We need a self-driving scrubber-dryer for shops, clinics and schools. It comes with a station that charges it, fills it and takes its dirty water, so nobody has to touch it between rounds. Plan on 300 sets a year, sold through cleaning-machine dealers. Their fitters do the servicing, so brushes and squeegee blades must change without tools, and one person must be able to push a dead robot away.

The robot scrubs a 500 mm path, carries 40 L of clean and 36 L of dirty water, and runs on 24 V. I want at least 1.1 m/s on clear floor, 45 minutes of hard scrubbing on a charge, and a full battery again within an hour and a half. It has to climb 6 % ramps while scrubbing, with both tanks full. It must pass an 800 mm doorway, and stay under 1,050 mm long, 1,100 mm high and 150 kg dry. People will be walking around it, so it must stop for them and at stairs, have a stop button, and get through IEC 63327. Side covers get shoved with feet: allow 200 N. The station stands against a wall. Its body can be 500 mm wide and 300 mm deep, and the whole thing must stay under 35 kg. It gets an ordinary 230 V, 16 A socket, a tap and the building's drain, and mains and water have to be kept well apart.

We build cleaning machines in a small shop. Big hard tools never pay back at this volume, though small ones can. Two fitters put everything together with hand tools.

---

**What the water and the ramp ask for**

Water sets most of this machine. I size it for 133 kg dry plus both tanks full, 209 kg in all. On a 6 % ramp that needs 123 N for the slope and about 41 N for rolling at 2 %. Scrubbing adds about 80 N for the brushes (27 kg on the floor at a friction of 0.3) and 25 N for the squeegee. The total is 269 N, or 27 N m at a 200 mm wheel.

One driven and steered wheel would have to give all of that. I take two driven wheels and a swivel castor at the nose, which also lets the robot turn on the spot. Each wheel then needs 13.5 N m. A 24 V, 200 W brushless motor with a 25:1 planetary gearbox gives 14 N m rated and 35 N m peak. At 120 rpm the robot does 1.26 m/s.

**Where 76 litres go**

Tanks side by side, or one behind the other, would fit the same space. But 40 kg of water would then move about 260 mm during a round and shift the centre of mass by 40 × 260 / 173 = 60 mm. I stack them, clean below and dirty above, so the water only moves upward. The price is a high load when the dirty tank is full. I estimate the centre of mass at 0.45 m up and, measured across, 0.17 m inside the line from castor to wheel. The robot then tips at 9.81 × 0.17 / 0.45 = 3.7 m/s² sideways. The controller caps turns at 1 m/s², which is a radius of 1.26² / 1 = 1.6 m at full speed; tipping on ramps is to be tested.

The battery lies under the tanks, on the chassis. Two bulkheads, a shelf and a top plate in 3 mm steel shut the tanks in. Foam pads fill the 7 mm gaps, because large hollow mouldings scatter in size. Rotational moulding in HDPE suits 300 a year. The blower's suction, taken as 0.15 bar, puts 0.458 × 0.499 m × 15 kPa = 3.4 kN on the dirty tank's floor. Four hollow columns therefore tie floor to roof in each tank.

**Two brushes in 324 mm**

A single 500 mm disc needs 500 mm of length between castor and wheels. Two 254 mm discs, 246 mm apart across and staggered by 70 mm, need 324 mm. They overlap by 8 mm in the path, so no strip is missed, and their rims still clear each other by 1.8 mm. They turn in opposite directions, so their torques on the robot largely cancel.

The deck must follow the bristles down by 17 mm as they wear. On a single 165 mm arm that would tilt it by 6°, or 26 mm across one brush. Two parallel links keep it level. A 750 N self-locking actuator lifts it 45 mm. At work the actuator's pin stands in the middle of a 40 mm slot, so the deck floats 20 mm each way. Two springs add an estimated 11 kg to the deck's own 16 kg. Deck and links are stainless, since they live in the spray.

**Drying behind the wheels**

The squeegee must trail the wheels, or they would leave tracks. Its bar is an arc with the ends forward, which leads water to the suction slot in the middle. It swings 25° each way about a pin 160 mm ahead of it. At full swing its shorter side still reaches 256 mm from the middle, past the brushes' 250 mm. Two star knobs hold it in slots that are open to the rear, so a snag pulls it out instead of bending it.

**Wheel hubs**

The simplest hub puts the wheel straight on the gearbox's 14 mm shaft. With all the weight on the two drive wheels, 1,025 N each acts 58 mm from the gearbox face. That bends the shaft to 220 MPa before any side force. I use a hollow steel axle in two 6005 bearings, 28 mm apart at their centres. The outer one carries 1,025 × 41 / 28 = 1,500 N, and a side force of 500 N at the floor adds 500 × 100 / 28 = 1,790 N, against a static rating of about 6.5 kN. The gearbox then only turns the axle, through a key.

**Skin and frame**

The covers are 4 mm ABS, vacuum-formed, routed and painted. Injection moulds of that size are the big hard tools we can't pay for, and steel covers would shut in the computer's radio. Small pieces that need close shapes, such as the funnel, the recess liners and the board covers, are injection-moulded. Camera bezel and sensor pods are printed in nylon. The chassis is a 4 mm laser-cut steel plate with welded keels that carry the pivots of deck and squeegee.

**One straight move into the station**

Side couplings would need their own drives. I let the robot dock nose first, and everything meets in that one move. Two copper plates on the shield meet two bars, a spout enters a slot under the lid, and a tray reaches into a recess low in the shield. The bars slide back 15 mm together, and each floats another 3 mm. Even with both travels used up, the bumper stays 39 mm off the station's front. Bars stay dead and water stays shut until a dock switch is made.

In the station a welded partition separates charger, supply and board from the water below. Water reaches the spout through one unbroken pipe in front of it. The charger stands upright, where it takes 85 mm of depth. The cabinet is 1.5 mm sheet, for its weight.

**Power and leads**

Brushes take 300 W, blower 400 W, drives 400 W and the rest about 80 W. A 24 V, 50 Ah iron phosphate battery holds 1,200 Wh, which lasts 61 minutes with everything at its rating. Charging at 50 A needs 10 mm² leads. These run down the right side of the frame, and the signal trunk runs down the left. Leads to the deck and the shield have loops. The suction hose is 38 mm outside and drops from the tank's cover behind the rear bulkhead.

**Stopping**

Braking at the rated 14 N m per wheel gives 280 N, or 1.34 m/s² when full. From 1.26 m/s the robot stops in 0.59 m on the level. Down a 6 % ramp it needs about 0.84 m, even with the 41 N of rolling resistance helping. That leaves little for reaction time, so downhill, as the computer's IMU reads it, the controller keeps to 0.8 m/s, which takes 0.8² / (2 × 0.95) = 0.34 m; stopping on ramps is to be tested. The floor camera looks at a spot 0.73 m ahead of the nose, and full speed is allowed only while camera and scanner see a clear metre. On the drop sensors alone it runs 0.3 m/s and stops within 50 mm, even down the ramp. The front sensor looks down 77 mm ahead of the trailing castor's contact. At its signal the drive contactor falls, and the spring brakes do the stopping. They need at least 14 / 25 = 0.56 N m at the motor and must act within (77 − 50) / 300 = 0.09 s; both are to be settled with their maker before release. The bumper has 10 mm of travel, which covers only the 0.1 m/s used near obstacles.

**Assembly and service**

The chassis is welded and coated first. So is the station's cabinet, and only then do bushings and foam strip go on its partition, through the open back. Wheel drives, castor, deck and squeegee follow from below, then battery, bulkheads, shelf, tanks and top plate. Electrics go into the open front and rear bays before the covers close them. For a brush change, two thumb screws free a side skirt. With the deck up, the brush pulls off its magnets and slides out sideways. The blades are held by thumb screws too.

**Check against the brief**

The taller clean tank, the new way of its vent hose and the wider skirt hangers, which I ask for here, are still missing from the model that follows, and its release waits for all three.

- Path 500 mm: met, 246 + 254 = 500 mm.
- Clean water 40 L: missed. The tank holds an estimated 40.5 L to the brim, and the scatter of its walls can use up that half litre. Its float trips at about 32 L, the station's flow meter counts the rest, and any excess leaves by the vent hose to the floor. The tank must be 10 mm taller, which adds 0.508 × 0.499 m × 10 mm = 2.5 L and lifts all above it, with the station's spout. Bulkheads, covers, lid, hoses and leads have to be worked out anew for that. The vent hose must cross the front bay and end over the drain tray, so that nobody slips; its room beside the drain valve is to be checked.
- Dirty water 36 L: likely, but not shown. An estimated 37.8 L at the full switch leaves 5 % for the scatter of the walls. The first mouldings are to be measured, and the switch must sit higher if they hold less.
- 24 V and 1.1 m/s: met, 1.26 m/s.
- 45 minutes: met, 61 minutes at full ratings.
- Charge in 1.5 h: 1 h at full current, with half an hour left for the taper; to be tested.
- 6 % ramp: open. The torque has a thin margin, 13.5 of 14 N m rated, with 35 N m for short peaks, and it rests on assumed friction. The drag is to be measured before release; if it is higher, a 28:1 gearbox gives 14 × 28 / 25 = 15.7 N m and still 1.12 m/s. Grip is to be tested, since the wheels run on wet floor.
- 800 mm door: met. The squeegee's end rollers span 661 mm and reach 338 mm to one side when it swings.
- Length, height, mass: met, 937 of 1,050 mm with the squeegee swung, 985 mm (995 mm with the taller tank) of 1,100 mm, and 133 of 150 kg.
- Tool-free wear parts: met, with magnets for the brushes and thumb screws for skirts and blades.
- No hands between rounds: the station charges, fills and drains, but the dirty tank's strainer is emptied by hand; how many rounds it lasts is to be tested.
- Two fitters with hand tools: to be tried on the first set, above all the pressed-in bearings and bushes.
- Pushing by one person: a knob at the tail frees both brakes and there is a push bar; the force is to be tested.
- People, stairs, IEC 63327: stop button fitted, the rest to be tested.
- 200 N shove: a skirt's steel hanger, 6 mm thick, sees 72 MPa if it takes all of it. A shove on the lower edge of the skirt's end, behind the rear hanger, loads that one still more: 200 × 345 / 230 = 300 N on a lever of 169 mm, not 129 mm. At 4 mm that would be 317 MPa, and its steel yields at 235 MPa. At 6 mm it is 317 × (4 / 6)² = 141 MPa. The chassis flange that it hangs on is still 4 mm thick, and at its bend the lever is 197 mm. Those 300 × 197 = 59,100 N mm stay under yield only if they spread over 59,100 × 6 / (4² × 235) = 94 mm of flange, and the hanger is 60 mm wide. It must become 120 mm wide, with its screws further apart, which brings the flange to 59,100 × 6 / (120 × 4²) = 185 MPa. Hanger, flange and formed covers are to be tested.
- Station: met, a body of 424 × 280 mm with its buffers, where 500 × 300 mm is allowed, and an estimated 27 of 35 kg. Charger and supply take (1,500 + 100) / 230 = 7 A of the socket's 16 A, before losses. The charger's air slots are in the back panel, and a wall right behind them would shut them. Four rubber buffers on the back hold a gap of 40 mm, out of the 300 − 240 = 60 mm that is free.
- Mains apart from water: to be tested. The partition divides the cabinet, but ends 4.5 mm short of the back panel, so a strip of foam rubber closes that gap. The bushings in its two cable ways have membranes that grip each lead. Outside, the mains cord enters on the left, beside its breaker. Water hose and drain hose both use the right side, where the cord would hang above them.

Some weak spots stay open. The body overhangs the brushes by 75 mm a side, so a strip along walls stays unscrubbed; the buyer has yet to be asked about it. The squeegee passes the tyres with an estimated 3.6 mm in its worst pose. The play of its pivots is still to be set against that, and the swing must shrink if they can touch. The drawn-out drain tray ends only 3 mm inside the waste pan's front wall, so splashing needs a trial; a shorter travel would bring its end further in. Several folded station sheets leave the laser with square edges, which our fitters brush by hand before coating.

design.py (build123d, millimetres) builds the pieces and their assembly, and ends with product, the parts list, where each made piece names the folder of its shop programs. Its other words: bodies: what moves as one, the first standing still; joins: how the copies of a body hold; joints: a tree, each at 0 in the pose drawn; holds_by: the pair that keeps a setting, or hand, or load; stops: copies that meet at the end of a range; loops: pins that close a linkage; couples: gears, screws, belts and cables; rolls: how it runs on the floor; springs: their two ends; cables: drawn only; order: each copy with the way it comes from, and how far; show: about six seconds of the product at work; along: threaded on before the wire is fixed; beside: lies by the product; carries: the load of its use; yearly: how many are made in a year; spec: the ratings, loads, sizes and flows of such a product; drives: what moves each axis; tools: tool points with their payload; unit: two parts of one bought reducer or screw. Part 1 of 6:

FILE: design.py
"""Autonomous scrubber-dryer, 500 mm path, 40 L and 36 L tanks, 24 V, with its service station."""

import functools
import math

from build123d import *


# The robot's nose is at y = 0 and it travels toward -y. Frame plates and covers are drawn about the
# robot's origin, the station's about the middle of its front foot, repeated pieces about their own.

X, Y, Z = Vector(1, 0, 0), Vector(0, 1, 0), Vector(0, 0, 1)
SIDES = (-1, 1)
CLEAR = {2.5: 2.9, 3: 3.4, 4: 4.5, 5: 5.5, 6: 6.6, 8: 9}  # clearance holes by thread
RIVET_BUSH = {4: (7, 9.5, 3.8), 5: (8.4, 11, 4.4)}  # by thread: hole, body, height behind the sheet


def seat(point, way, across=None):
    """A place whose z looks along way: where a screw's head bears, or a part stands."""
    return Location(Plane(origin=point, z_dir=way, x_dir=across))


def both(point):
    """A point and its twin on the other side of the robot."""
    return [Vector(s * Vector(point).X, Vector(point).Y, Vector(point).Z) for s in SIDES]


def twins(place):
    """A seat and its mirror image, the left one first."""
    return [seat(p, w) for p, w in zip(both(place.position), both(Plane(place).z_dir))]


def paired(places):
    """Seats on the right, each with its twin."""
    return [twin for place in places for twin in twins(place)]


def right(places):
    return [p for p in places if p.position.X > 0]


def within(frames, places):
    """The same seats in each of several frames."""
    return [frame * place for frame in frames for place in places]


def under(places, depth):
    """Seats sunk through what they clamp."""
    return [place * Pos(0, 0, -depth) for place in places]


def facet(a, b, c, out):
    """The plane through three corners of a cover, looking toward out."""
    a, b, c = Vector(a), Vector(b), Vector(c)
    normal = (b - a).cross(c - a).normalized()
    return Plane(origin=a, x_dir=b - a, z_dir=normal if normal.dot(Vector(out)) > 0 else -normal)


def on(plane, x=None, y=None, z=None):
    """The point of a plane that has the two given coordinates."""
    known = Vector(x or 0, y or 0, z or 0)
    free = X if x is None else Y if y is None else Z
    return known + free * ((plane.origin - known).dot(plane.z_dir) / free.dot(plane.z_dir))


def polar(radius, degrees):
    return radius * math.cos(math.radians(degrees)), radius * math.sin(math.radians(degrees))


def ring_of(count, diameter, z, start=0, way=Z):
    """Seats evenly spaced on a pitch circle."""
    return [seat((*polar(diameter / 2, start + k * 360 / count), z), way) for k in range(count)]


def radial(radius, degrees, z, way=1, centre=(0, 0)):
    """A seat on a rolled strip."""
    return seat(Vector(*centre, z) + Vector(*polar(radius, degrees)), Vector(*polar(way, degrees)))


# ---------------------------------------------------------------- sizes: covers
WALL = 4  # formed ABS
EDGE_R, TRIM_PLAY = 6, 0.2
HEM_Z, KNEE_Z, SHOULDER_Z = 168, 263, 791
SHOULDER_X, HEM_X, TAPER = 250, 278, 0.115
KNEE_X = SHOULDER_X + (SHOULDER_Z - KNEE_Z) * TAPER
SIDE = facet((SHOULDER_X, 0, SHOULDER_Z), (SHOULDER_X, 100, SHOULDER_Z), (KNEE_X, 0, KNEE_Z), X)
TUCK = facet((KNEE_X, 0, KNEE_Z), (KNEE_X, 100, KNEE_Z), (HEM_X, 0, HEM_Z), X)
SIDE_END_Y, TAIL_Y = 740, 880

# Shield: its corners, right of the middle
FACE_Y, SHIELD_BACK_Y, SHIELD_R = 26, 162, 10
CREST, WAIST, BULGE = (141, 83, SHOULDER_Z), (49, FACE_Y, 383), (116, FACE_Y, 282)
FLANK_TOP, FLANK_FOOT = (199, 762), (286, 131, 266)
BREAST = facet(CREST, both(CREST)[0], WAIST, -Y)
FLANK = facet(CREST, WAIST, FLANK_FOOT, -Y)
SHOULDER = on(FLANK, x=FLANK_TOP[0], z=FLANK_TOP[1])
LAND = facet(SHOULDER, FLANK_FOOT, SHOULDER + (26, 45, 0), X)
COLLAR = facet(on(FLANK, x=158, z=SHOULDER_Z), SHOULDER, (222, 150, SHOULDER_Z), -Y)
JOWL = facet(WAIST, BULGE, FLANK_FOOT, -Y)
BROW = facet(BULGE, FLANK_FOOT, (80, FACE_Y, 257), -Y)
CHIN = facet((80, FACE_Y, 257), (-80, FACE_Y, 257), (62, 37, HEM_Z), -Y)
JAW = facet((80, FACE_Y, 257), (66, 37, HEM_Z), (286, 143, 250), -Y)
JAW_SIDE = facet(FLANK_FOOT, (252, 131, HEM_Z), (296, 162, 266), X)
RECESS = [(91, 188), (93, 238), (237, 238), (208, 194)]  # x, z
RECESS_R = [6, 18, 6, 9]
LINER_WALL, LINER_DEPTH = 2.5, 26
HATCH = [(-60, HEM_Z), (60, HEM_Z), (75, 255), (-75, 255)]
HATCH_PULL, HATCH_PULL_Z, HATCH_GAP, MOULD_WALL = (92, 17), 220, 0.7, 2.5
MOULD_R, SHUT_OFF = 1.2, 4  # inside corners of mouldings, and the lean of edges where a mould's halves shut on each other
HATCH_TOP = Plane(origin=(0, FACE_Y + WALL, HATCH[2][1] - HATCH_GAP), x_dir=X, z_dir=(0, *polar(1, 90 + SHUT_OFF)))
LONG_LIGHT = [(128, 717), (135, 717), (118, 626), (121, 622), (70, 404), (58, 410), (109, 626)]
SHORT_LIGHT = [(53, 344), (62, 351), (106, 292), (92, 292)]
LIGHT_T, LIGHT_PLAY = 5, 0.15
SHOULDER_STRIP = (578, 760, 38)  # from z, to z, width
POD_AT, POD_SIZE, POD_FRONT_Y, SONAR_PITCH, SONAR_D = (144, 299), (52, 28), 28, 23, 20
PLATE_Z, PLATE_SIZE, PLATE_T, PLATE_SCREW_X, PLATE_HOLE = (301, 347), (74, 22), 9, 22, 7.8
BEZEL_TOP, BEZEL_NOSE, BEZEL_FOOT = (80, 68, 790), (44, 46, 718), (52, 692)
BEZEL_ROOT_X, BEZEL_WINDOW = 90, [(45, 701), (45, 730), (52, 783)]
BEZEL_FACE = Plane(origin=(0, *BEZEL_NOSE[1:]), x_dir=X, z_dir=facet(BEZEL_TOP, both(BEZEL_TOP)[0], BEZEL_NOSE, -Y).z_dir)
BEZEL_HEEL = on(BREAST, x=0, z=BEZEL_FOOT[1])
BEZEL_UNDER = Plane(origin=(BEZEL_HEEL + BEZEL_FACE.origin) / 2, x_dir=X, z_dir=facet(BEZEL_NOSE, both(BEZEL_NOSE)[0], BEZEL_HEEL, -Y).z_dir)
CAMERA_SIZES = {"front": (86, 26, 22), "floor": (80, 20, 16)}  # long, high, deep
CAMERA_AT = {"front": Location(BEZEL_FACE) * Pos(0, 51, 0), "floor": Location(BEZEL_UNDER)}

# Side panels: the cheek wraps over the shield's edge
CHEEK = facet(on(SIDE, y=156, z=SHOULDER_Z), on(SIDE, y=140, z=KNEE_Z), on(SIDE, y=156, z=SHOULDER_Z) + (-24, -19, 0), -Y)
CHEEK_FOOT = facet(on(SIDE, y=140, z=KNEE_Z), on(TUCK, y=142, z=HEM_Z), on(SIDE, y=140, z=KNEE_Z) + (-24, -19, 0), -Y)
CHEEK_EDGE = [(153, 795), (137, 773), (141, 438), (125, 412), (128, 265), (128, 162)]  # y, z

# Lid and console
LID_FOOT_Z, CROWN_Z = SHOULDER_Z + TRIM_PLAY, 955
LID_NOSE, LID_CORNER = (142, 40, 879), on(SIDE, y=142, z=854)
LID_END_Y, HINGE_Y, HINGE_Z, CONSOLE_Y = 487, 488, 951, 492.5
CROWN_Y, CROWN_X, WING_Y, EAVE_X, EAVE_Z = 440, 85, 470, 204, 930
LID_MOUTH = [(241, 780), (241, 824), (125, 824), (108, 849)]  # x, z
SCREEN_TOP, SCREEN_FOOT = (690, 940), (872, 835)  # y, z
SCREEN_SLOPE = Plane(origin=(0, (SCREEN_TOP[0] + SCREEN_FOOT[0]) / 2, (SCREEN_TOP[1] + SCREEN_FOOT[1]) / 2), x_dir=-X,
                     z_dir=facet((0, *SCREEN_TOP), (1, *SCREEN_TOP), (0, *SCREEN_FOOT), Z).z_dir)
SCREEN_AT, SCREEN_SIZE = Location(SCREEN_SLOPE), (246, 162)
STOP_AT, POWER_AT = (SCREEN_AT * Pos(u, -20, 0) for u in (172, -172))
BUTTON_HOLE = 22.3  # IEC 60947-5-1
LIDAR_AT, LIDAR_SIDE = (0, 532, 925), 65
DRAFT = 0.05  # of formed walls

# Bumper and side skirts
BUMPER_Z, BUMPER_CREASE_Z, BUMPER_TOP_Z, BUMPER_CHAMFER = 40, 97, 120, 17
BUMPER_NOSE_X, BUMPER_X, BUMPER_CORNER_Y, BUMPER_END_Y = 168, 325, 128, 190
BUMPER_INSIDE = [(0, 62), (140, 62), (276, 166), (276, 260)]
BUMPER_SCOOP = (60, 94, 72)  # half width at its foot and its top, z of its foot
BUMPER_TRAVEL = 10
BUMPER_DRAFT = 3.5  # from foot to crease
SKIRT_Y, SKIRT_END_Y, SKIRT_IN_X = BUMPER_END_Y + BUMPER_TRAVEL + 2, 585, 280


# ---------------------------------------------------------------- sizes: frame and tanks
T = 3  # bulkheads, shelf, top plate
CHASSIS_Z, CHASSIS_T, CHASSIS_X = 245, 4, 264
UNDER_Z = CHASSIS_Z - CHASSIS_T
FRONT_Y, REAR_Y = 164, 692  # front faces of the two bulkheads
SHELF_Z, TOP_Z = 433, SHOULDER_Z - T
TANK_GAP, TANK_PAD = 7, (60, 25, 7.4)  # foam pads, squeezed from 10 mm, take up the mouldings' scatter between tank and steel
TANK_WALL, TANK_R, TANK_L, TANK_Y = 6, 25, REAR_Y - FRONT_Y - T - 2 * TANK_GAP, (FRONT_Y + T + REAR_Y) / 2
CLEAN_TANK, DIRTY_TANK = (520, SHELF_Z, 613), (470, 613, TOP_Z - TANK_GAP)  # width, from z, to z
TURRET, TURRET_Y, TURRET_Z = 380, (206, 524), 866  # the dirty tank's air space stands over its 36 L, and its walls carry the hatchway
TANK_FRONT_Y = TANK_Y - TANK_L / 2
COLUMNS, COLUMN_D, NICHE_R, LIP_R = [(-55, 252), (55, 252), (-70, 478), (70, 478)], (34, 42), 42, 12
HATCHWAY, HATCHWAY_Y, COVER, COVER_T, PORT_X, PORT_D = (320, 122), 365, (370, 220), 6, 85, 40
GASKET_T, GASKET_SQUEEZED = 6, 4
COVER_Z, BAFFLE = TURRET_Z + GASKET_SQUEEZED, (112, 75, COVER_T)
INSERT, INSERT_AT = (14, 12), paired([Pos(135, HATCHWAY_Y + v * 94, TURRET_Z) for v in SIDES])  # hole, thread's depth
COVER_ELBOW_AT, COVER_ELBOW_RISE = [Pos(s * PORT_X, HATCHWAY_Y, COVER_Z + COVER_T) for s in SIDES], 28
BOSS_THREAD, BOSS_D, BOSS_L, BOSS_FLANGE, O_RING = 20, 28, 22, (34, 2), (2, 1.5)  # the ring's cord, and the depth of its seat
FILL_AT = seat((70, TANK_FRONT_Y, 571), -Y, X)
LEVELS = {"clean level": (-205, TANK_FRONT_Y, 476), "clean full": (5, TANK_FRONT_Y, 571), "dirty level": (-145, TURRET_Y[0], 812)}
BOSS_AT = [FILL_AT, *(seat(point, -Y) for point in LEVELS.values())]
FITTING_AT = under(BOSS_AT, -BOSS_FLANGE[1])
ELBOW_Y, ELBOW_RISE, ELBOW_SPIGOT, HOSE_BARB, FEED_SPIGOT = 215, 20, 22, 19, 12
ELBOW_REACH = ELBOW_Y - FITTING_AT[0].position.Y
DRAIN_AT, VENT_AT = seat((150, ELBOW_Y, DIRTY_TANK[1]), -Z, X), seat((-155, ELBOW_Y, CLEAN_TANK[2]), Z, -X)
DUMP_AT = seat((-25, 2 * TANK_Y - ELBOW_Y, DIRTY_TANK[1]), -Z, -X)
SOCKET_AT = [seat((p * Pos(0, ELBOW_REACH, ELBOW_RISE)).position, Plane(p).y_dir, across) for p, across in ((DRAIN_AT, -X), (VENT_AT, Z - X), (DUMP_AT, X))]
HOSE_ELBOW_AT, HOSE_TAIL_L = FITTING_AT[:1] + SOCKET_AT[:2], 48
FEED_AT, BLEED_AT = seat((220, 421, SHELF_Z), -Z), seat((-205, 421, SHELF_Z), -Z)
COCK_AT = seat((BLEED_AT.position.X, BLEED_AT.position.Y, UNDER_Z), -Z)
DUMP_VALVE, DUMP_VALVE_AT, HOLDER_H = (30, 70), Pos(DUMP_AT.position.X, TAIL_Y + 22, 300), 20
HOLDER_SCREW = seat((DUMP_AT.position.X, TAIL_Y - WALL, DUMP_VALVE_AT.position.Z), -Y)
KEEL_X, KEEL_T = 55, 4  # outer face of keels and tower
POST, POST_Y, NOSE_Z, NOSE_T = (50, 40, 4), 144, 100, 6
RIB_H, RIB_AT = 35, [Pos(s * (POST[0] + KEEL_T) / 2, 0) for s in SIDES]
SHIELD_TABS, FRONT_FLANGES, REAR_FLANGE = [(335, 375), (700, 740)], [(272, 312), (400, 605)], (290, 770)
TANK_TABS, CONSOLE_TABS = [(235, 305), (585, 655)], [(515, 555), (685, 725)]
HANGER_Y, HANGER_W, HANGER_T = (240, 470), 60, 6  # of the side skirts
TANK_PAD_AT = [
    *[seat((s * (CLEAN_TANK[0] / 2 + TANK_GAP), y, SHELF_Z + 40), -s * X, Y) for y in (290, 600) for s in SIDES],
    *[seat((s * (DIRTY_TANK[0] / 2 + TANK_GAP), sum(tab) / 2, TOP_Z - 46), -s * X, Y) for tab in TANK_TABS for s in SIDES],
    *[seat((s * 150, 620, TOP_Z), -Z, X) for s in SIDES],
    *[seat((s * 195, y, z), way, Z) for y, way in ((FRONT_Y + T, Y), (REAR_Y, -Y)) for z in (545, 705) for s in SIDES],
]

FOOT_SCREWS = [seat((x, y + T + 18, CHASSIS_Z + T), Z) for y in (FRONT_Y, REAR_Y) for x in (-215, -75, 75, 215)]
SHELF_SCREWS = [seat((x, y, SHELF_Z - 20), w) for y, w in ((FRONT_Y, -Y), (REAR_Y + T, Y)) for x in (-200, -70, 70, 200)]
TOP_SCREWS = paired([seat((132, FRONT_Y - 16, SHOULDER_Z), Z), seat((190, REAR_Y + 20, SHOULDER_Z), Z)])
SIDE_SCREWS = paired([seat(on(SIDE, y=y, z=z), SIDE.z_dir) for y, zs in ((FRONT_Y + 21, (292, 430, 585)), (REAR_Y + 23, (310, 540, 750))) for z in zs])
LAND_SEATS = [seat(on(LAND, y=144, z=sum(tab) / 2), LAND.z_dir) for tab in SHIELD_TABS]
SHIELD_SCREWS = paired(LAND_SEATS)
STRIP_T = 2
PUSH_BAR = (300, 55, 6)  # between its screws, high, under a screw's head
TAIL_FLANGE = (100, 200)
RELEASE_AT, CHARGE_SOCKET_AT = twins(seat((178, TAIL_Y - WALL, 298), Y))
TAIL_SONAR_AT = twins(seat((124, TAIL_Y - WALL, 298), Y))
REAR_SCREWS = paired([seat((PUSH_BAR[0] / 2, TAIL_Y, z), Y) for z in (CHASSIS_Z + 19, TOP_Z - 18)])
CONSOLE_SCREWS = paired([seat(on(SIDE, y=sum(tab) / 2, z=SHOULDER_Z + 19), SIDE.z_dir) for tab in CONSOLE_TABS])
SKIRT_SCREWS = paired([seat((291, y, BUMPER_TOP_Z), Z) for y in HANGER_Y])
HANGER_AT = [Pos(0, y) * Rot(0, 0, turn) for y in HANGER_Y for turn in (180, 0)]
HANGER_HOLES = [seat((CHASSIS_X + HANGER_T, y, UNDER_Z - 19), X) for y in (-18, 18)]

# ---------------------------------------------------------------- sizes: wheel drives
# Along the axle, measured from the robot's middle
AXLE_Y, WHEEL_D, WHEEL_W, TRACK, WHEEL_RATIO = 585, 200, 50, 460, 25
DRIVE_AT = [seat((0, AXLE_Y, WHEEL_D / 2), s * X, s * Y) for s in SIDES]
BRACKET_AT = [Pos(0, AXLE_Y) * Rot(0, 0, turn) for turn in (180, 0)]
BRACKET_X, BRACKET_T, BRACKET_W = 172, 6, 150
BEARING = (25, 47, 12)  # 6005
BEARING_SEAT = BEARING[0] + 0.015  # k6: the inner rings turn under the wheel's load
BEARING_X, BEARING_GAP = 183, 16
BEARING_END = BEARING_X + 2 * BEARING[2] + BEARING_GAP
HOUSING_D, HOUSING_FLANGE, HOUSING_END, SPIGOT_D, PILOT_D, GEAR_PCD = 58, (108, 10), 234, 56, 40, 92
HOUSING_FACE = BRACKET_X + BRACKET_T
AXLE_START, AXLE_FLANGE_X, WHEEL_FACE_X, AXLE_END, SEAL_D, AXLE_FLANGE_D, WHEEL_PCD, WHEEL_WEB = 179, 236, 244, 249, 30, 72, 56, 8
GEAR_SHAFT, GEAR_SHAFT_END, KEY_W, KEY_OUT = 14, 206, 5, 2.3  # DIN 6885
SHAFT_GROOVE, BORE_GROOVE = (23.9, 1.3), (49.5, 1.85)  # DIN 471 25, DIN 472 47
GEAR_SCREWS = ring_of(4, GEAR_PCD, HOUSING_FACE + HOUSING_FLANGE[1], 45)
WHEEL_BOLTS = ring_of(4, WHEEL_PCD, WHEEL_FACE_X + WHEEL_WEB, 45)
BRACKET_BOLTS = [seat((x, y, CHASSIS_Z), Z) for x in (202, 228) for y in (-50, 50)]
BRACKET_DOWEL, BRACKET_DOWELS = (6, 10), [seat((215, y, CHASSIS_Z), Z) for y in (-28, 28)]
CASTER_Y, CASTER_D, CASTER_TRAIL = 95, 75, 28
CASTER_SCREWS = paired([seat((42, CASTER_Y + y, NOSE_Z - 4), -Z) for y in (-20, 20)])

# ---------------------------------------------------------------- sizes: brush deck
BRUSH_D, BRUSH_X, BRUSH_STAGGER, DECK_Y = 254, 123, 70, 315
BRUSH_AT = [Pos(s * BRUSH_X, DECK_Y + s * BRUSH_STAGGER / 2) * Rot(0, 0, 90 - 90 * s) for s in SIDES]
BRISTLE_Z, BRUSH_Z, HUB_T, HUB_TOP, HUB_D, HUB_BOSS_D, HUB_PCD, BRUSH_SHAFT = 32, 50, 10, 70, 110, 40, 84, 16
MAGNET, DRIVE_PIN = (20, 5), (8, 20)
DECK_Z, DECK_T, DECK_R, RIM_ARC, RIM_TOP, RUBBER_T, BAND_T, BAND_Z = 72, 3, 134, 68, 118, 3, 1.5, (88, 108)
DECK_TOP, RIM_T = DECK_Z + DECK_T, 4
BRISTLE_WEAR = 17  # the deck follows the brushes down until 15 mm of bristle is left
MOTOR_SCREWS = ring_of(4, 90, DECK_Z, 45, -Z)
NOZZLE_AT = Pos(0, 66, DECK_TOP)
BAND_ANGLES = (-60, -20, 20, 60)
BAND_SCREWS = [radial(DECK_R + RUBBER_T + BAND_T, a, sum(BAND_Z) / 2) for a in BAND_ANGLES]
LINK_L, LINK_GAP, LINK_T, LINK_EAR, DECK_LIFT, DECK_PIVOT_Z, KEEL_PIVOT_Z = 165, 60, 4, 13, 45, 118, 141
LINK_SLOPE = math.degrees(math.asin((KEEL_PIVOT_Z - DECK_PIVOT_Z) / LINK_L))
KEEL_PIVOT_Y = DECK_Y + polar(LINK_L, LINK_SLOPE)[0]
LINK_PLAY = 0.8  # each side, for folded links on welded keels
LINK_X = KEEL_X + 1 + LINK_PLAY  # inner face of a link's cheek, beyond the bush's flange
LINK_AT = [Pos(0, KEEL_PIVOT_Y, KEEL_PIVOT_Z + k * LINK_GAP) * Rot(LINK_SLOPE, 0, 0) * Rot(0, 180 * (1 - k), 0) for k in (0, 1)]
LINK_WEB_Z = LINK_EAR + LINK_T + 4
PIN_D, PIN_PLAY, BUSH_D, CLIP = 12, 0.2, 14, (8, 16, 1)  # DIN 6799 8
PIN_GRIP = 2 * (LINK_X + LINK_T + LINK_PLAY)
ACTUATOR_Y, CLEVIS, CLEVIS_L, CLEVIS_EYE, CLEVIS_PIN_D = 275, (32, 45, 5), 35, 32, 10
# Of its 75 mm, a ram lifts with 45 and runs on with 30. It works 20 mm down the slot, and its end switch opens before the slot ends
LOW_CLEVIS, LOW_CLEVIS_EYE, CLEVIS_SLOT = (CLEVIS[0], 68, CLEVIS[2]), 55, 40
CLEVIS_GRIP = CLEVIS[0] + 0.6
CLEVIS_HOLES = [seat((0, y, CLEVIS[2]), Z) for y in (-7.5, 7.5)]
TOWER_FLOOR, TOWER_Y = DECK_TOP + KEEL_T, (ACTUATOR_Y - 22, DECK_Y + LINK_EAR + 8)
KEEL_AT = [Pos(s * (KEEL_X - KEEL_T / 2), 0) for s in SIDES]
LOW_EYE_Z, HIGH_EYE_Z = TOWER_FLOOR + LOW_CLEVIS_EYE, SHELF_Z - T - CLEVIS_EYE
ACTUATOR_L = HIGH_EYE_Z - LOW_EYE_Z
DECK_SPRING, DECK_SPRING_X = (4, 30), 30  # wire, outside
SPRING_RELIEF, RELIEF_CORNER = 30, 10  # radii of the bay in the deck's rear edge, where it rises past the right spring
SPRING_EYE, SPRING_EYE_YZ, KEEL_TIE, TIE_BEHIND = (18, 9, 80), (462, 124), (2 * (KEEL_X - KEEL_T), 32, KEEL_T), 42  # DIN 444 M8: head, its width, length
SPRING_WAY = Vector(0, SPRING_EYE_YZ[0] - DECK_Y, SPRING_EYE_YZ[1] - DECK_PIVOT_Z - LINK_GAP).normalized()
SPRING_EYE_AT = [seat((s * DECK_SPRING_X, *SPRING_EYE_YZ), -SPRING_WAY, X) for s in SIDES]
KEEL_TIE_AT = [seat(Vector(0, *SPRING_EYE_YZ) + SPRING_WAY * TIE_BEHIND, SPRING_WAY, X), seat((0, 654, 142), Y, X)]

ARM_Y, ARM_Z, SWING_Y, ARM_EYE_Y, SWING, SQUEEGEE_STROKE, SQUEEGEE_DROP = 660, 105, 715, 785, 25, 27, 15
SQUEEGEE_R, SQUEEGEE_Y, SQUEEGEE_W, SQUEEGEE_ARC, SQUEEGEE_Z = 515, 875, 30, 36.5, (16, 44)
SQUEEGEE_C = (0, SQUEEGEE_Y - SQUEEGEE_R)
SQUEEGEE_IN, SQUEEGEE_OUT = SQUEEGEE_R - SQUEEGEE_W / 2, SQUEEGEE_R + SQUEEGEE_W / 2
BLADE_ANGLES, BLADE_SCREW_Z, BLADE_TOP, BLADE_BAND_Z = (-34, -19, -7, 7, 19, 34), 29, 43, (19, 39)  # at full swing the outer screws stand beside the tyre
BLADE_NOTCH, BLADE_NOTCHES = (5, 8), range(-30, 31, 10)
BLADE_SCREWS = [radial(r, 90 + a, BLADE_SCREW_Z, w, SQUEEGEE_C) for r, w in ((SQUEEGEE_IN - RUBBER_T - BAND_T, -1), (SQUEEGEE_OUT + RUBBER_T + BAND_T, 1)) for a in BLADE_ANGLES]
SWING_T, PORT_SIZE, ROLLER_D, TRAIL_D, TRAIL_X, TRAIL_Y, SHOULDER_SCREW = 6, (56, 20), 70, 40, 140, 790, (8, 25, 6, 11)
BLADE_SLOT = 5  # the blades are set down 3 mm in their slots and lie over by that much all along, with the bar level on its wheels; drawn straight
TRAIL_SLOT, WASHER_T = 6, 1.6  # the wheels' height sets the bar's pitch
ROLL_Y, ROLL_Z, ROLL_X, ROLL, ROLL_SHOULDER, ROLL_HOLE, ROLL_GAP = 830, 73, 45, 2.5, 8, 8.3, 0.2
ROLL_AT = [seat((x, ROLL_Y, ROLL_Z), Y) for x in (-ROLL_X, 0, ROLL_X)]
SWING_TOP = SQUEEGEE_Z[1] + SWING_T
PEG_STAY_Z = SWING_TOP + 7  # room for its welds


def on_squeegee(degrees, z):
    return Pos(*SQUEEGEE_C, z) * Pos(*polar(SQUEEGEE_R, 90 + degrees))


SQUEEGEE_KNOBS = [on_squeegee(-s * 12.5, SWING_TOP) for s in SIDES]
ROLLER_AT = [on_squeegee(-s * 35, SQUEEGEE_Z[1]) for s in SIDES]
PORT_SCREWS = [on_squeegee(-s * 4.5, SQUEEGEE_Z[1] + 4) for s in SIDES]
SQUEEGEE_THREADS = [(BLADE_SCREWS, RUBBER_T + BAND_T, 5, 9), (SQUEEGEE_KNOBS, SWING_T, 8, 18), (ROLLER_AT, 0, 6, 14), (PORT_SCREWS, 4, 4, 10)]  # seats, height over the bar, thread, depth
TRAIL_AT = twins(seat((TRAIL_X + WASHER_T, TRAIL_Y, TRAIL_D / 2), X))
SWING_TUBE_D, SWING_TUBE_TOP, PEG_R, PEG_D, ANCHOR_D = 24, 90, 42, 16, 6
SWING_CLIP_Z, ANCHOR_HOLE = SWING_TUBE_TOP + 1.2, ANCHOR_D - 0.04
ARM_ANCHOR, PLATE_ANCHOR, CENTRING_Z, CENTRING_SPRING = (40, 700), (70, 805), 62, (1.4, 11)
REAR_EYE = Vector(0, REAR_Y + T + CLEVIS_EYE, LOW_EYE_Z + math.sqrt(ACTUATOR_L**2 - (ARM_EYE_Y - REAR_Y - T - CLEVIS_EYE) ** 2))
EYES = [(Vector(0, ACTUATOR_Y, HIGH_EYE_Z), Vector(0, ACTUATOR_Y, LOW_EYE_Z)), (REAR_EYE, Vector(0, ARM_EYE_Y, LOW_EYE_Z))]
ACTUATOR_AT = [seat(top, top - foot, s * X) for s, (top, foot) in zip(SIDES, EYES)]
HIGH_CLEVIS_AT = [seat((0, ACTUATOR_Y, SHELF_Z - T), -Z, X), seat((0, REAR_Y + T, REAR_EYE.Z), Y, X)]
LOW_CLEVIS_AT = [Pos(0, y, TOWER_FLOOR) for y in (ACTUATOR_Y, ARM_EYE_Y)]
PIVOTS = [Vector(0, y, z + k * LINK_GAP) for y, z in ((KEEL_PIVOT_Y, KEEL_PIVOT_Z), (DECK_Y, DECK_PIVOT_Z)) for k in (0, 1)] + [Vector(0, ARM_Y, ARM_Z)]

# ---------------------------------------------------------------- sizes: bumper guides and sensors
CARRIER_TOP, TAB_Y, GUIDE_X, GUIDE_ROD, GUIDE_BLOCK, GUIDE_BORE_Z = BUMPER_TOP_Z - WALL, 33, 130, (10, 74), (40, 36, 24), 16
GUIDE_SLOT = (GUIDE_ROD[0] + 1.6, GUIDE_ROD[0] + 0.1)  # wide enough for one rod to go its whole way alone, at a knock on a corner
GUIDE_SPRING, GUIDE_SPRING_L, ROD_THREAD = (1.2, 14), 30, 12
GUIDE_HOLES = [seat((x, GUIDE_SPRING_L + GUIDE_BLOCK[1] / 2, GUIDE_BLOCK[2] - GUIDE_BORE_Z), Z) for x in (-13, 13)]
BUMPER_SCREWS = paired([seat((55, 46, BUMPER_TOP_Z), Z), seat((262, 124, BUMPER_TOP_Z), Z)])
DROP_Y, DROP_LAMP, DROP_EAR = 46, (40, 12), 2.5
DROP_AT = [Pos(0, DROP_Y, CARRIER_TOP - T), *(Pos(s * 176, 100, NOSE_Z) * Rot(0, 0, 90) for s in SIDES)]
DROP_AT += [Pos(s * x, y, z) * Rot(0, 0, 90) for x, y, z in ((260, 160, NOSE_Z), (225, 765, UNDER_Z)) for s in SIDES]  # outboard of the wheels, and behind them
DROP_HOLES = [seat((x, 0, -DROP_EAR), -Z) for x in (-27, 27)]
SWITCH_AT = [seat((s * 92, TAB_Y + BUMPER_TRAVEL + 19, NOSE_Z), -Z, X) for s in SIDES]
SWITCH_HOLES = [seat((0, y, 12), Z) for y in (-10, 4)]
SCANNER_AT = Pos(0, POST_Y - POST[1] / 2, 0)
SCANNER_SCREWS = paired([seat((12, POST_Y - POST[1] / 2 - 3, 222), -Y)])

# ---------------------------------------------------------------- sizes: on the shield and the top plate
INSULATOR_T, EYE_D, SLEEVE_D, LUG_T, LUG_SIDE, LUG_H = 5, 8, 8, 2, 11, 22
PLATE_AT = [seat((0, FACE_Y, z), -Y, X) for z in PLATE_Z]
PLATE_SCREWS = paired([seat((PLATE_SCREW_X, FACE_Y + WALL + INSULATOR_T + LUG_T, z), Y) for z in PLATE_Z])
DOCK_EYE = seat((0, FACE_Y - PLATE_T, PLATE_Z[1]), -Y)
SHIELD_BOX, SHIELD_BOX_AT = (60, 110, 20), seat(on(BREAST.offset(-WALL), x=0, z=490), -BREAST.z_dir, X)
BEZEL_SCREWS = paired([seat(on(BREAST.offset(-WALL), x=63, z=772), -BREAST.z_dir)])
CAMERA_HOLES = {name: [seat((x, 0, -size[2] - 3), -Z) for x in (-22.5, 22.5)] for name, size in CAMERA_SIZES.items()}
SONAR_AT = [seat((s * POD_AT[0] + k * SONAR_PITCH / 2, POD_FRONT_Y, POD_AT[1]), -Y) for s in SIDES for k in SIDES]
FUNNEL_X, FUNNEL_Y, FUNNEL_TOP, PRINT_WALL, SPOUT_Y, SPOUT_Z = 122, (86, 162), 848, 2.5, 130, 712
FUNNEL_WALL, FUNNEL_R = 3.2, 5  # its upright walls at their root, and their outer corners
HOSE_RISE = FITTING_AT[0].position.Y - SPOUT_Y
FLAP_Y, FLAP_Z, FLAP_SWING, FLAP_PIN = 95, 839, 70, (3, 16)
FLAP_AT = Pos(0, FLAP_Y, FLAP_Z)
FLAP_HINGE_X, FLAP_LEAF = 68, (28, 7)
FLAP_LUG_X, FLAP_LUG = 117, (6, 2, 3)  # in the corners, out of the spout's way
FLAP_PINS = twins(seat((FUNNEL_X + 1, FLAP_Y, FLAP_Z), X))
FLAP_STOPS = twins(seat((FLAP_AT * Rot(FLAP_SWING, 0, 0) * Pos(FUNNEL_X + 1, (PRINT_WALL + FLAP_PIN[0]) / 2, -30)).position, X))
FUNNEL_SCREWS = paired([seat((90, FUNNEL_Y[1] + 8, SHOULDER_Z + MOULD_WALL), Z)])
SILL_SCREWS = paired([seat((110, FUNNEL_Y[0] + 4.6, SHOULDER_Z + MOULD_WALL), Z)])
FASCIA_FROM, FASCIA_TO, FASCIA_T, FASCIA_TOP = Vector(126, 80), Vector(238, 150), 1.5, 823
FASCIA_AT = [seat(middle + Z * SHOULDER_Z, Z, along * s) for s, middle, along in zip(SIDES, both((FASCIA_FROM + FASCIA_TO) / 2), both(FASCIA_TO - FASCIA_FROM))]
FASCIA_HOLES = [seat((x, 27, FASCIA_T), Z) for x in (-10, 10)]
HINGE_W, HINGE_X, LEAF_T, LID_SWING = 100, 95, 4, 96
HINGE_AT = [Pos(s * HINGE_X, HINGE_Y, HINGE_Z) for s in SIDES]
LID_BRACE = (304, 34, 5)
LEAF_HOLES = {-1: [seat((x, -21, -LID_BRACE[2] - LEAF_T), -Z) for x in (-38, 0, 38)], 1: [seat((x, 21, WALL), Z) for x in (-38, 0, 38)]}
LID_SCREWS, HINGE_SCREWS, POST_SCREWS = within(HINGE_AT, LEAF_HOLES[-1]), within(HINGE_AT, LEAF_HOLES[1][1:2]), within(HINGE_AT, LEAF_HOLES[1][::2])
HINGE_POST, HINGE_POST_Y, HINGE_POST_AT = (94, 4), 536, [Pos(s * HINGE_X, 0) for s in SIDES]  # wide, thick
HINGE_POST_FEET = [seat((x, HINGE_POST_Y + 24, SHOULDER_Z + HINGE_POST[1]), Z) for x in (-32, 32)]
SCREEN_HOLES = [seat((u * (SCREEN_SIZE[0] / 2 + 3), v * 55, 0), Z) for u in SIDES for v in SIDES]
SCREEN_SCREWS = within([SCREEN_AT], SCREEN_HOLES)
MAST_Y, MAST_X = 575, 45
MAST_SCREWS = paired([seat((28, MAST_Y + 24, SHOULDER_Z + T), Z)])
LIDAR_HOLES = [seat((u * 24, v * 18, -T), -Z) for u in SIDES for v in SIDES]
BLOWER_AT, MOUNT_H, EXHAUST_L = Pos(115, 798, TOP_Z - 15), 15, 175
BLOWER_MOUNTS = ring_of(3, 112, 0, 90)
EXHAUST_XY = (-92, 25)

# ---------------------------------------------------------------- sizes: electrics and water
BATTERY, BATTERY_Y, BATTERY_STOP = (330, 215, 172), 560, (120, 20, KEEL_T)
BATTERY_RAIL, BATTERY_RAIL_AT = (400, 20, 6), [Pos(40, BATTERY_Y + v * 95, CHASSIS_Z) for v in SIDES]  # they carry the battery out to the right, over the screws of the drive
BATTERY_Z = CHASSIS_Z + BATTERY_RAIL[2]
CLAMP_X, CLAMP_AT = BATTERY[0] / 2 + 0.5, [Pos(0, 500) * Rot(0, 0, turn) for turn in (180, 0)]
CLAMP_HOLE, CLAMP_PAD = seat((BATTERY[0] / 2 + 23, 0, CHASSIS_Z + T), Z), Pos(BATTERY[0] / 2 - 16, 0, BATTERY_Z + BATTERY[2] + 2.5)
CLAMP_SCREWS = within(CLAMP_AT, [CLAMP_HOLE])
EAR_T = 3


def front_bay(x, z):
    return seat((x, FRONT_Y, z), -Y, X)


def rear_bay(x, z):
    return seat((x, REAR_Y + T, z), Y, -X)


def ear_holes(units):
    return {name: [seat((s * (size[0] / 2 + 7), 0, EAR_T), Z) for s in SIDES] for name, (size, _) in units.items()}


# Boxed units that are screwed on by two ears: long, wide, high, and where they stand
UNITS = {
    "Computer": ((124, 112, 45), [front_bay(-105, 505)]),
    "Drain valve": ((60, 62, 58), [front_bay(DRAIN_AT.position.X, 310)]),
    "Traction driver": ((130, 97, 32), [rear_bay(-150, 338)]),
    "Contactor": ((48, 60, 68), [rear_bay(90, 330), rear_bay(190, 330)]),
    "Converter": ((90, 70, 32), [rear_bay(140, 485)]),
    "Main fuse": ((60, 26, 28), [rear_bay(140, 400)]),
    "Tail box": ((70, 30, 24), [Pos(-160, 822, CHASSIS_Z)]),
    "Feed pump": ((96, 50, 56), [Pos(220, 385, CHASSIS_Z) * Rot(0, 0, 90)]),
    "Feed valve": ((52, 34, 55), [Pos(220, 262, CHASSIS_Z) * Rot(0, 0, 90)]),
}
UNIT_HOLES = ear_holes(UNITS)
UNIT_SCREWS = {name: within(places, UNIT_HOLES[name]) for name, (_, places) in UNITS.items()}
FRONT_EARS = UNIT_SCREWS["Computer"] + UNIT_SCREWS["Drain valve"]
REAR_EARS = UNIT_SCREWS["Traction driver"] + UNIT_SCREWS["Contactor"] + UNIT_SCREWS["Converter"] + UNIT_SCREWS["Main fuse"]
FLOOR_EARS = UNIT_SCREWS["Feed pump"] + UNIT_SCREWS["Feed valve"] + UNIT_SCREWS["Tail box"]
BOARD, BOARD_T, STANDOFF = (130, 100), 1.6, (4.2, 12)
BOARD_HOLES = [(u * (BOARD[0] / 2 - 5), v * (BOARD[1] / 2 - 5)) for u in SIDES for v in SIDES]
BOARD_BAYS = [front_bay(50, 490), rear_bay(-165, 520)]
BOARD_AT = [bay * Pos(0, 0, STANDOFF[1] - T) for bay in BOARD_BAYS]
STANDOFF_AT = within(BOARD_BAYS, [Pos(u, v, -T) for u, v in BOARD_HOLES])
BOARD_COVER, COVER_NOTCH = (144, 114, 66), (127, 60)  # the leads leave by the notch in its underside
COVER_EARS = [seat((s * (BOARD_COVER[0] / 2 + 7), -35, EAR_T), Z) for s in SIDES]
FRONT_EARS, REAR_EARS = (ears + within([bay], COVER_EARS) for ears, bay in zip((FRONT_EARS, REAR_EARS), BOARD_BAYS))
CONTROL_PLUGS = {
    **dict(zip(("link", "squeegee lift", "deck lift", "pump", "feed valve"), ((u, -41) for u in (-39, 7, 23.5, 36.5, 46)))), "driver": (-18.5, -42), "battery": (-7, -42),
    **{plug: (12 * k - 54, -31) for k, plug in enumerate(("drop 4", "drop 2", "left bumper", "drop 1", "right bumper", "drop 3", "drop 5"))},
    "tail": (36, -31), "drain valve": (54, -31), "shield": (20, 42),
    **{plug: (13 * k - 46, 42) for k, plug in enumerate(("computer", "clean level", "dirty level", "clean full"))},
}
POWER_PLUGS = {"plus": (-54, 9), "minus": (-56, -26), "blower": (14, 42), "left brush": (14, -43), "right brush": (14, -34), "converter": (42, 33),
               "switch": (54, 16), "stop": (54, 4), "enable": (54, -5), "link": (40, -41), "drive coil": (54, -14), "charge coil": (54, -24)}
CABLE_WAY_D, WHEEL_WAY = 44, (-160, 775)  # x, y in the chassis
FRONT_WAYS, REAR_WAYS = [(-190, 375), (60, 330)], [(-240, 385), (240, 385)]  # x, z in the bulkheads
BUSHING_AT = [seat((x, FRONT_Y + T, z), Y) for x, z in FRONT_WAYS] + [seat((x, REAR_Y, z), -Y) for x, z in REAR_WAYS] + [seat((*WHEEL_WAY, CHASSIS_Z), Z)]

# ---------------------------------------------------------------- sizes: station
STATION = Pos(-1049, 220, 0)
SHEET, ST_X, ST_TOP_X, ST_DEPTH = 1.5, 212, 130, 240
ST_FOOT_Z, ST_FLOOR_Z, ST_KNEE_Z, ST_TOP_Z, ST_BACK_Z = 10, 170, 283, 878, 950
ST_LEAN = math.degrees(math.atan2(ST_X - ST_TOP_X, ST_TOP_Z - ST_KNEE_Z))
ST_PITCH = math.degrees(math.atan2(ST_BACK_Z - ST_TOP_Z, ST_DEPTH))
ST_SIDE = Plane(origin=(ST_X, 0, ST_KNEE_Z), x_dir=Y, z_dir=(polar(1, ST_LEAN)[0], 0, polar(1, ST_LEAN)[1]))
ST_ROOF = Plane(origin=(0, 0, ST_TOP_Z), x_dir=X, z_dir=(0, -polar(1, ST_PITCH)[1], polar(1, ST_PITCH)[0]))
ST_OPENING, PLINTH_X, PLINTH_Y, REFLECTOR_Z, FOOT_PLATE = (122, 207, 183, 233), 210, 6, (70, 162), (22, 26)
MARKER, MARKER_Z, REFLECTOR = (104, 108, 2), 718, (2 * PLINTH_X - 6, REFLECTOR_Z[1] - REFLECTOR_Z[0], 1)
HOOD_X, HOOD_L, HOOD_ROOT_Z, HOOD_TIP_Z, HOOD_FLOOR_Z = 97, 150, 872, 815, 797
HOOD_TOP = Plane(origin=(0, -1, HOOD_ROOT_Z), x_dir=X, z_dir=(0, HOOD_TIP_Z - HOOD_ROOT_Z, HOOD_L - 1))
HOOD_SCREWS = paired([seat((HOOD_X, -y, HOOD_FLOOR_Z + z), X) for y, z in ((16, 48), (50, 20))])
HOOD_LIP, HOOD_MOUTH = (188, 16), (164, 10)
ARM_SCREW = seat((162, 30, ST_FLOOR_Z), Z)  # holds the short drain arm, where one is fitted
# A welded partition shuts the mains parts in above and behind it
DRY_Y, DRY_Z = 45, 425
PIPE, PIPE_R, PIPE_Y, PIPE_LOW_Z = (12, 1), 30, (-HOOD_L + 4.5, 85), 392
PIPE_Z, PIPE_DOWN_Y = HOOD_FLOOR_Z + SHEET + PIPE[0] / 2, DRY_Y - PIPE[0] / 2
DOCK_Z, DOCK_BLOCK, DOCK_BAR, DOCK_REACH, DOCK_TRAVEL, DOCK_PLATE_Y, DOCK_GUIDE_X = sum(PLATE_Z) / 2, (138, 115, 26), (82, 21, 10), 64, 15, 12, 62
DOCK_SCREWS = paired([seat((57, SHEET, DOCK_Z + v * 47), Y) for v in SIDES])
BAR_SPRING, BAR_SPRING_L, BAR_TRAVEL = (0.9, 11), 10, 3  # each bar floats on two springs of its own
BAR_SCREWS = paired([seat((PLATE_SCREW_X, BAR_SPRING_L - DOCK_REACH + T + LUG_T, z), Y) for z in PLATE_Z])
DOCK_SHELF_Z = DOCK_Z - GUIDE_BORE_Z
DOCK_BRACKET, CLEAT_X, CLEAT_T = (280, 106), 116, 4  # wide, to its rear flange
DOCK_SWITCH_AT, PAN_SENSOR_AT = Pos(0, 47, DOCK_SHELF_Z), seat((-99, 62, DOCK_SHELF_Z - T), -Z)
DOCK_MAGNET, DOCK_MAGNET_SEAT, DOCK_MAGNET_AT = (6, 2), 1.5, seat((0, DOCK_PLATE_Y, DOCK_SHELF_Z + 10), Y)  # in the slide's back, it works the dock switch
STAND_SCREWS = paired([seat((128, y, DOCK_SHELF_Z - T - CLEAT_T), -Z) for y in (50, 86)])
# A guide's frame: its origin where the rod meets what slides, y along the rod, z away from the plate that carries the block
GUIDE_AT = [Pos(s * GUIDE_X, TAB_Y, NOSE_Z - GUIDE_BORE_Z) * Rot(0, 180, 0) for s in SIDES] + [STATION * Pos(s * DOCK_GUIDE_X, DOCK_PLATE_Y, DOCK_Z) for s in SIDES]
HANDLE_AT = [seat(p, w, s * Y) for s, p, w in zip(SIDES, both(on(ST_SIDE, y=130, z=580)), both(ST_SIDE.z_dir))]
HANDLE_HOLES = [seat((x, 0, -SHEET), -Z) for x in (-48, 48)]
INLET_AT = seat(on(ST_SIDE, y=80, z=400), ST_SIDE.z_dir, Y)
# Mains enter on the left, away from the hoses; MAINS_AT is for the left side as it is drawn, before it is mirrored
MAINS_AT = [seat(on(ST_SIDE, y=130, z=z), ST_SIDE.z_dir, Y) for z in (512, 452)]
BREAKER_AT, GLAND_AT = (seat(both(p.position)[0], both(Plane(p).z_dir)[0], -Y) for p in MAINS_AT)
BREAKER_HOLES = [seat((0, y, -SHEET), -Z) for y in (-34, 34)]
PLUG_AT = seat((-40, 300, 18), X)
ST_LAMP_AT = seat(on(ST_ROOF, x=0, y=130), ST_ROOF.z_dir)
ST_FEET = [Pos(s * 185, y) for s in SIDES for y in (34, 218)]
ST_ANCHORS = paired([Pos(168, 180, FOOT_PLATE[1])])  # for two M10 floor anchors, which take the push of docking
BACK_Y = ST_DEPTH - SHEET
EARTH_AT, LUG_L = [seat((-165, 200, DRY_Z), Z, -Y), seat((-110, BACK_Y, 560), -Y, -Z)], 17
BUFFER, BUFFER_THREAD = (30, 40), (8, 9)  # they keep the charger's air slots off the wall
BUFFER_AT = paired([seat((120, ST_DEPTH, 300), Y), seat((100, ST_DEPTH, 700), Y)])
BUFFER_SCREWS = [seat(p.position - Y * SHEET, -Y) for p in BUFFER_AT]
BACK_SCREWS = paired([seat(on(ST_SIDE.offset(-14), y=ST_DEPTH, z=z), Y) for z in (330, 610, 890)] + [seat((PLINTH_X - 14, ST_DEPTH, 95), Y)])
PAN, PAN_AT = (265, 162, 100), Pos(-76, 110, ST_FLOOR_Z)  # EN 631 GN 1/4
# The drain tray is drawn out of the left opening once, when the station is set up, and falls toward the pan, with a short arm in the right opening
TRAY, TRAY_END_H, TRAY_TAB, TRAY_TRAVEL, TRAY_PLAY, TRAY_FALL = (70, 234, 24), 23, (8, 8), 194, 0.5, 3
TRAY_AT = Pos(-158.5, BACK_Y - polar(TRAY[1], TRAY_FALL)[0] - polar(TRAY[2] + TRAY_TAB[1], TRAY_FALL)[1], 196.5) * Rot(-TRAY_FALL, 0, 0)
SLEEVE_L, DETENT, DETENT_Y, TRAY_SWITCH = TRAY[1] - TRAY_TAB[0] - TRAY_TRAVEL, (8, 10), 18, (6.5, 30)
DETENT_COLLAR, DETENT_HOLE = (9, 1), DETENT[0] - 0.1  # pressed in from inside, so that the ball's load seats the collar
DETENT_AT = TRAY_AT * seat((TRAY[0] / 2, DETENT_Y, TRAY[2] / 2), X)
TRAY_SWITCH_AT = TRAY_AT * seat((TRAY[0] / 2 + TRAY_PLAY, SLEEVE_L + TRAY_TAB[0] / 2, TRAY[2] + TRAY_TAB[1] / 2), X)
SLEEVE_SCREWS = [seat((TRAY_AT.position.X + s * 33, 17, ST_FLOOR_Z - SHEET), -Z) for s in SIDES]
WASTE_AT, WASTE_BARB, WASTE_RISE = seat((PLINTH_X - SHEET, 200, 46), -X, -Y), 12, 37.5
WASTE_WAY_AT = Pos(171, 203, ST_FLOOR_Z)


def dry_bay(x, z):
    return seat((x, DRY_Y + SHEET, z), Y, -X)


# The station's boxed units, as the robot's
STATION_UNITS = {
    "Charger": ((180, 290, 85), [dry_bay(0, 600)]),
    "Station supply": ((110, 80, 36), [Pos(-75, 185, DRY_Z)]),
    "Fill valve": ((60, 50, 60), [seat((0, 150, DRY_Z - SHEET), -Z, X)]),
    "Drain pump": ((110, 70, 75), [Pos(135, 140, ST_FLOOR_Z)]),
}
UNITS |= STATION_UNITS
UNIT_HOLES |= ear_holes(STATION_UNITS)
PARTITION_EARS, PUMP_EARS = ([p for name in names for p in within(UNITS[name][1], UNIT_HOLES[name])] for names in (("Charger", "Station supply", "Fill valve"), ("Drain pump",)))
STATION_BAY = dry_bay(0, 815)
STATION_BOARD_AT, STATION_STANDOFFS = STATION_BAY * Pos(0, 0, STANDOFF[1] - SHEET), [STATION_BAY * Pos(u, v, -SHEET) for u, v in BOARD_HOLES]
STATION_PLUGS = {plug: (11 * k - 49, -41) for k, plug in enumerate(("charger", "fill valve", "flow meter", "drain pump", "pan level", "dock switch", "tray switch", "beacon", "lamp", "supply"))}
DRY_WAY_AT, DOCK_WAY_AT, DOCK_WAY_D = Pos(66, 185, DRY_Z), dry_bay(-90, 775), 18
# Leads through the partition's bushings: diameter, x, y
DRY_WAY_LEADS, DOCK_WAY_LEADS = [(7, -2, -9), (7, -10, 0), (4, 0, 9), (3, 9, -9), (4, 9, 0), (3, 9, 9), (3, 0, 0), (3, -9, 9)], [(3, 0, 0)]
BEACON, BEACON_AT = (20, 6, 8), seat((0, -MARKER[2], MARKER_Z + 44), -Y, X)


# ---------------------------------------------------------------- features that many pieces share
def shape(points, radius=0):
    """A polygon with rounded corners: one radius for all, or one for each corner."""
    points = [(p.X, p.Y) if isinstance(p, Vector) else tuple(p) for p in points]
    radii = radius if isinstance(radius, list) else [radius] * len(points)
    if sum(a[0] * b[1] - a[1] * b[0] for a, b in zip(points, points[1:] + points[:1])) < 0:
        points, radii = points[::-1], radii[::-1]
    with BuildSketch(mode=Mode.PRIVATE) as sketch:
        Polygon(*points, align=None)
        for point, r in zip(points, radii):
            if r:
                fillet(sketch.vertices().sort_by_distance((*point, 0))[0], r)
    return sketch.sketch.face()


def oblong(u0, u1, v0, v1, radius=0):
    return shape([(u0, v0), (u1, v0), (u1, v1), (u0, v1)], radius)


def disc(d, u=0, v=0):
    return Pos(u, v) * Face(Wire.make_circle(d / 2))

def stadium(length, width, u=0, v=0, turn=0):
    with BuildSketch(mode=Mode.PRIVATE) as sketch:
        SlotOverall(length, width, rotation=turn)
    return Pos(u, v) * sketch.sketch.face()


def grown(face, by):
    """An outline moved outward, with its corners kept."""
    return Face(face.outer_wire().offset_2d(by, kind=Kind.INTERSECTION))


def mirrored(half):
    """A whole outline from its right half."""
    return [*half, *((-u, v) for u, v in half[::-1] if u)]


def pad(plane, face, start, end, mode=Mode.ADD):
    """Extrudes a sketch along the plane's z from start to end."""
    plane = (plane if isinstance(plane, Plane) else Plane(plane)).offset(start)
    return extrude(plane * face, amount=abs(end - start), dir=plane.z_dir * math.copysign(1, end - start), mode=mode)


def pocket(plane, face, start, end):
    return pad(plane, face, start, end, Mode.SUBTRACT)


def drafted(plane, face, start, end, degrees=1, mode=Mode.ADD):
    """As pad, narrowing from start to end."""
    plane = plane if isinstance(plane, Plane) else Plane(plane)
    narrow = grown(face, -abs(end - start) * math.tan(math.radians(degrees)))
    return loft([plane.offset(start) * face, plane.offset(end) * narrow], ruled=True, mode=mode)


def block(x0, x1, y0, y1, z0, z1, radius=0, mode=Mode.ADD):
    return pad(Plane.XY, oblong(x0, x1, y0, y1, radius), z0, z1, mode)


def rod(d, start, end, place=Location(), mode=Mode.ADD):
    return pad(place, disc(d), start, end, mode)


def drill(places, d, depth=20, above=0):
    """Holes under seats."""
    add([p * Pos(0, 0, -depth) * Solid.make_cylinder(d / 2, depth + above) for p in places], mode=Mode.SUBTRACT)


def turned(profile, place=Location(), mode=Mode.ADD):
    """Revolves a profile of (diameter, z) about the place's z."""
    return revolve(place * (Plane.XZ * shape([(d / 2, z) for d, z in profile])), Axis(Plane(place).origin, Plane(place).z_dir), mode=mode)


def flange(start, end, outward, up, angle, leg, t, radius=None, corner=3):
    """Bends a leg on to a plate's edge. start and end lie on the face that is inside the bend, up is that face's normal.
    leg: the flat length beyond the bend, or its outline (along the edge, away from it). Gives the plane of the leg's inner face."""
    start, end, outward, up, radius = Vector(start), Vector(end), Vector(outward), Vector(up), radius or t
    hinge = Axis(start + up * radius, outward.cross(up))
    revolve(Face(Wire.make_polygon([start, end, end - up * t, start - up * t])), hinge, angle)
    corners = [p.rotate(hinge, angle) for p in (Vertex(start), Vertex(end), Vertex(start + outward), Vertex(start + up))]
    a, b, c, d = (Vector(p) for p in corners)
    drawn = Plane(origin=a, x_dir=b - a, z_dir=(b - a).cross(c - a))
    face = leg if isinstance(leg, Face) else oblong(0, (end - start).length, 0, leg, [0, 0, corner, corner])
    extrude(drawn * face, amount=t, dir=a - d)
    return drawn


def rolled(radius, t, z0, z1, start, end, centre=(0, 0), mode=Mode.ADD):
    """A strip rolled to an inner radius about an upright axis, from one angle to another."""
    section = Pos(*centre) * Rot(0, 0, start) * (Plane.XZ * oblong(radius, radius + t, z0, z1))
    return revolve(section, Axis((*centre, 0), Z), end - start, mode=mode)


def hull(planes, inset=0, radius=0, twin=True):
    """The body that lies behind all the facets (and their twins on the left), inset from them, with its creases rounded."""
    planes = list(planes)
    if twin:
        planes += [Plane(origin=both(p.origin)[0], z_dir=both(p.z_dir)[0]) for p in planes if abs(p.z_dir.X) > 1e-6]
    body = Solid.make_box(1400, 1600, 1600, Plane(origin=(-700, -300, -300)))
    for plane in planes:
        body = body.split(plane.offset(-(radius or inset)), Keep.BOTTOM)
    return swollen(body, radius - inset) if radius else body


def swollen(core, by):
    """A body grown on all sides, which rounds its creases."""
    return core.solid().offset_3d([], by, kind=Kind.ARC)


def wall_at(x=None, y=None, z=None, out=1):
    """A facet square to one axis."""
    way = X if x is not None else Y if y is not None else Z
    return Plane(origin=(x or 0, y or 0, z or 0), z_dir=way * out)


def edges_on(builder, plane):
    """The edges of the piece so far that lie in a plane."""
    return builder.edges().filter_by(lambda edge: all(abs(plane.to_local_coords(edge @ u).Z) < 0.001 for u in (0, 0.5, 1)))


def handed(part, side):
    return part if side > 0 else mirror(part, Plane.YZ)


FRONT = Plane.XZ  # sketches in x and z; its own z runs toward the viewer


# ---------------------------------------------------------------- formed covers
# Each *_form is the cover's outside (inset 0) or the tool that it is drawn over (inset WALL).
@functools.cache
def shield_form(inset):
    bounds = [wall_at(y=FACE_Y, out=-1), LAND, wall_at(y=SHIELD_BACK_Y + 30), wall_at(z=SHOULDER_Z + 20), wall_at(z=HEM_Z - 20, out=-1)]
    with BuildPart() as form:
        add(hull([*bounds, BREAST, FLANK, COLLAR, BROW, JAW_SIDE], SHIELD_R))
        add(hull([*bounds, BREAST, JOWL, BROW, JAW_SIDE, COLLAR], SHIELD_R))
        add(hull([*bounds, BREAST, CHIN, JAW, JAW_SIDE, JOWL, wall_at(z=300)], SHIELD_R))
    return swollen(form.part, SHIELD_R - inset)


def laid_on(plane, points, radius=0):
    """An outline given in x and z, as a sketch on a slanted facet."""
    return shape([plane.to_local_coords(on(plane, x=x, z=z)) for x, z in points], radius)


def long_light():
    return laid_on(FLANK, LONG_LIGHT, [2, 2, 2, 2, 2, 2, 0])  # corners as round as the cutter


def short_light():
    return shape(SHORT_LIGHT, 2)


def shield_windows():
    """What is routed out of the shield from the front, in x and z."""
    pairs = [shape(RECESS, RECESS_R), grown(short_light(), LIGHT_PLAY), stadium(SONAR_PITCH + SONAR_D + 3, SONAR_D + 2, *POD_AT)]
    hatch = shape([(x, z - 10 * (z == HEM_Z)) for x, z in HATCH], 2)
    return [*pairs, *(w.mirror(Plane.YZ) for w in pairs), hatch, shape(mirrored(BEZEL_WINDOW), 4)]


def make_shield():
    with BuildPart() as shield:
        add(shield_form(0))
        add(shield_form(WALL), mode=Mode.SUBTRACT)
        block(-400, 400, 0, SHIELD_BACK_Y, HEM_Z, SHOULDER_Z - TRIM_PLAY, mode=Mode.INTERSECT)
        for window in shield_windows():
            pocket(FRONT, window, 0, -SHIELD_BACK_Y + 20)
        slot = pocket(FLANK, grown(long_light(), LIGHT_PLAY), 5, -WALL - 2)
        mirror(slot, Plane.YZ, mode=Mode.SUBTRACT)
        drill(SHIELD_SCREWS, CLEAR[4], 10)
        drill(PLATE_SCREWS, SLEEVE_D + 0.2, 20)
        drill(BEZEL_SCREWS, 4, 10)
        drill([DOCK_EYE], EYE_D + 1, 20)
    return shield.part


@functools.cache
def side_form(inset):
    bounds = [wall_at(x=180, out=-1), wall_at(y=SIDE_END_Y + 30), wall_at(z=SHOULDER_Z + 30), wall_at(z=HEM_Z - 30, out=-1)]
    return hull([SIDE, TUCK, CHEEK, CHEEK_FOOT, *bounds], inset, EDGE_R, twin=False)


def cheek_edge():
    return [on(CHEEK if z > KNEE_Z else CHEEK_FOOT, y=y, z=z) for y, z in CHEEK_EDGE]


def cheek_trim():
    """What is cut off the cheek, square to the panel."""
    edge = cheek_edge()
    return shape([SIDE.to_local_coords(p) for p in (*edge, edge[-1] + (0, -140, -60), edge[0] + (0, -140, 60))])
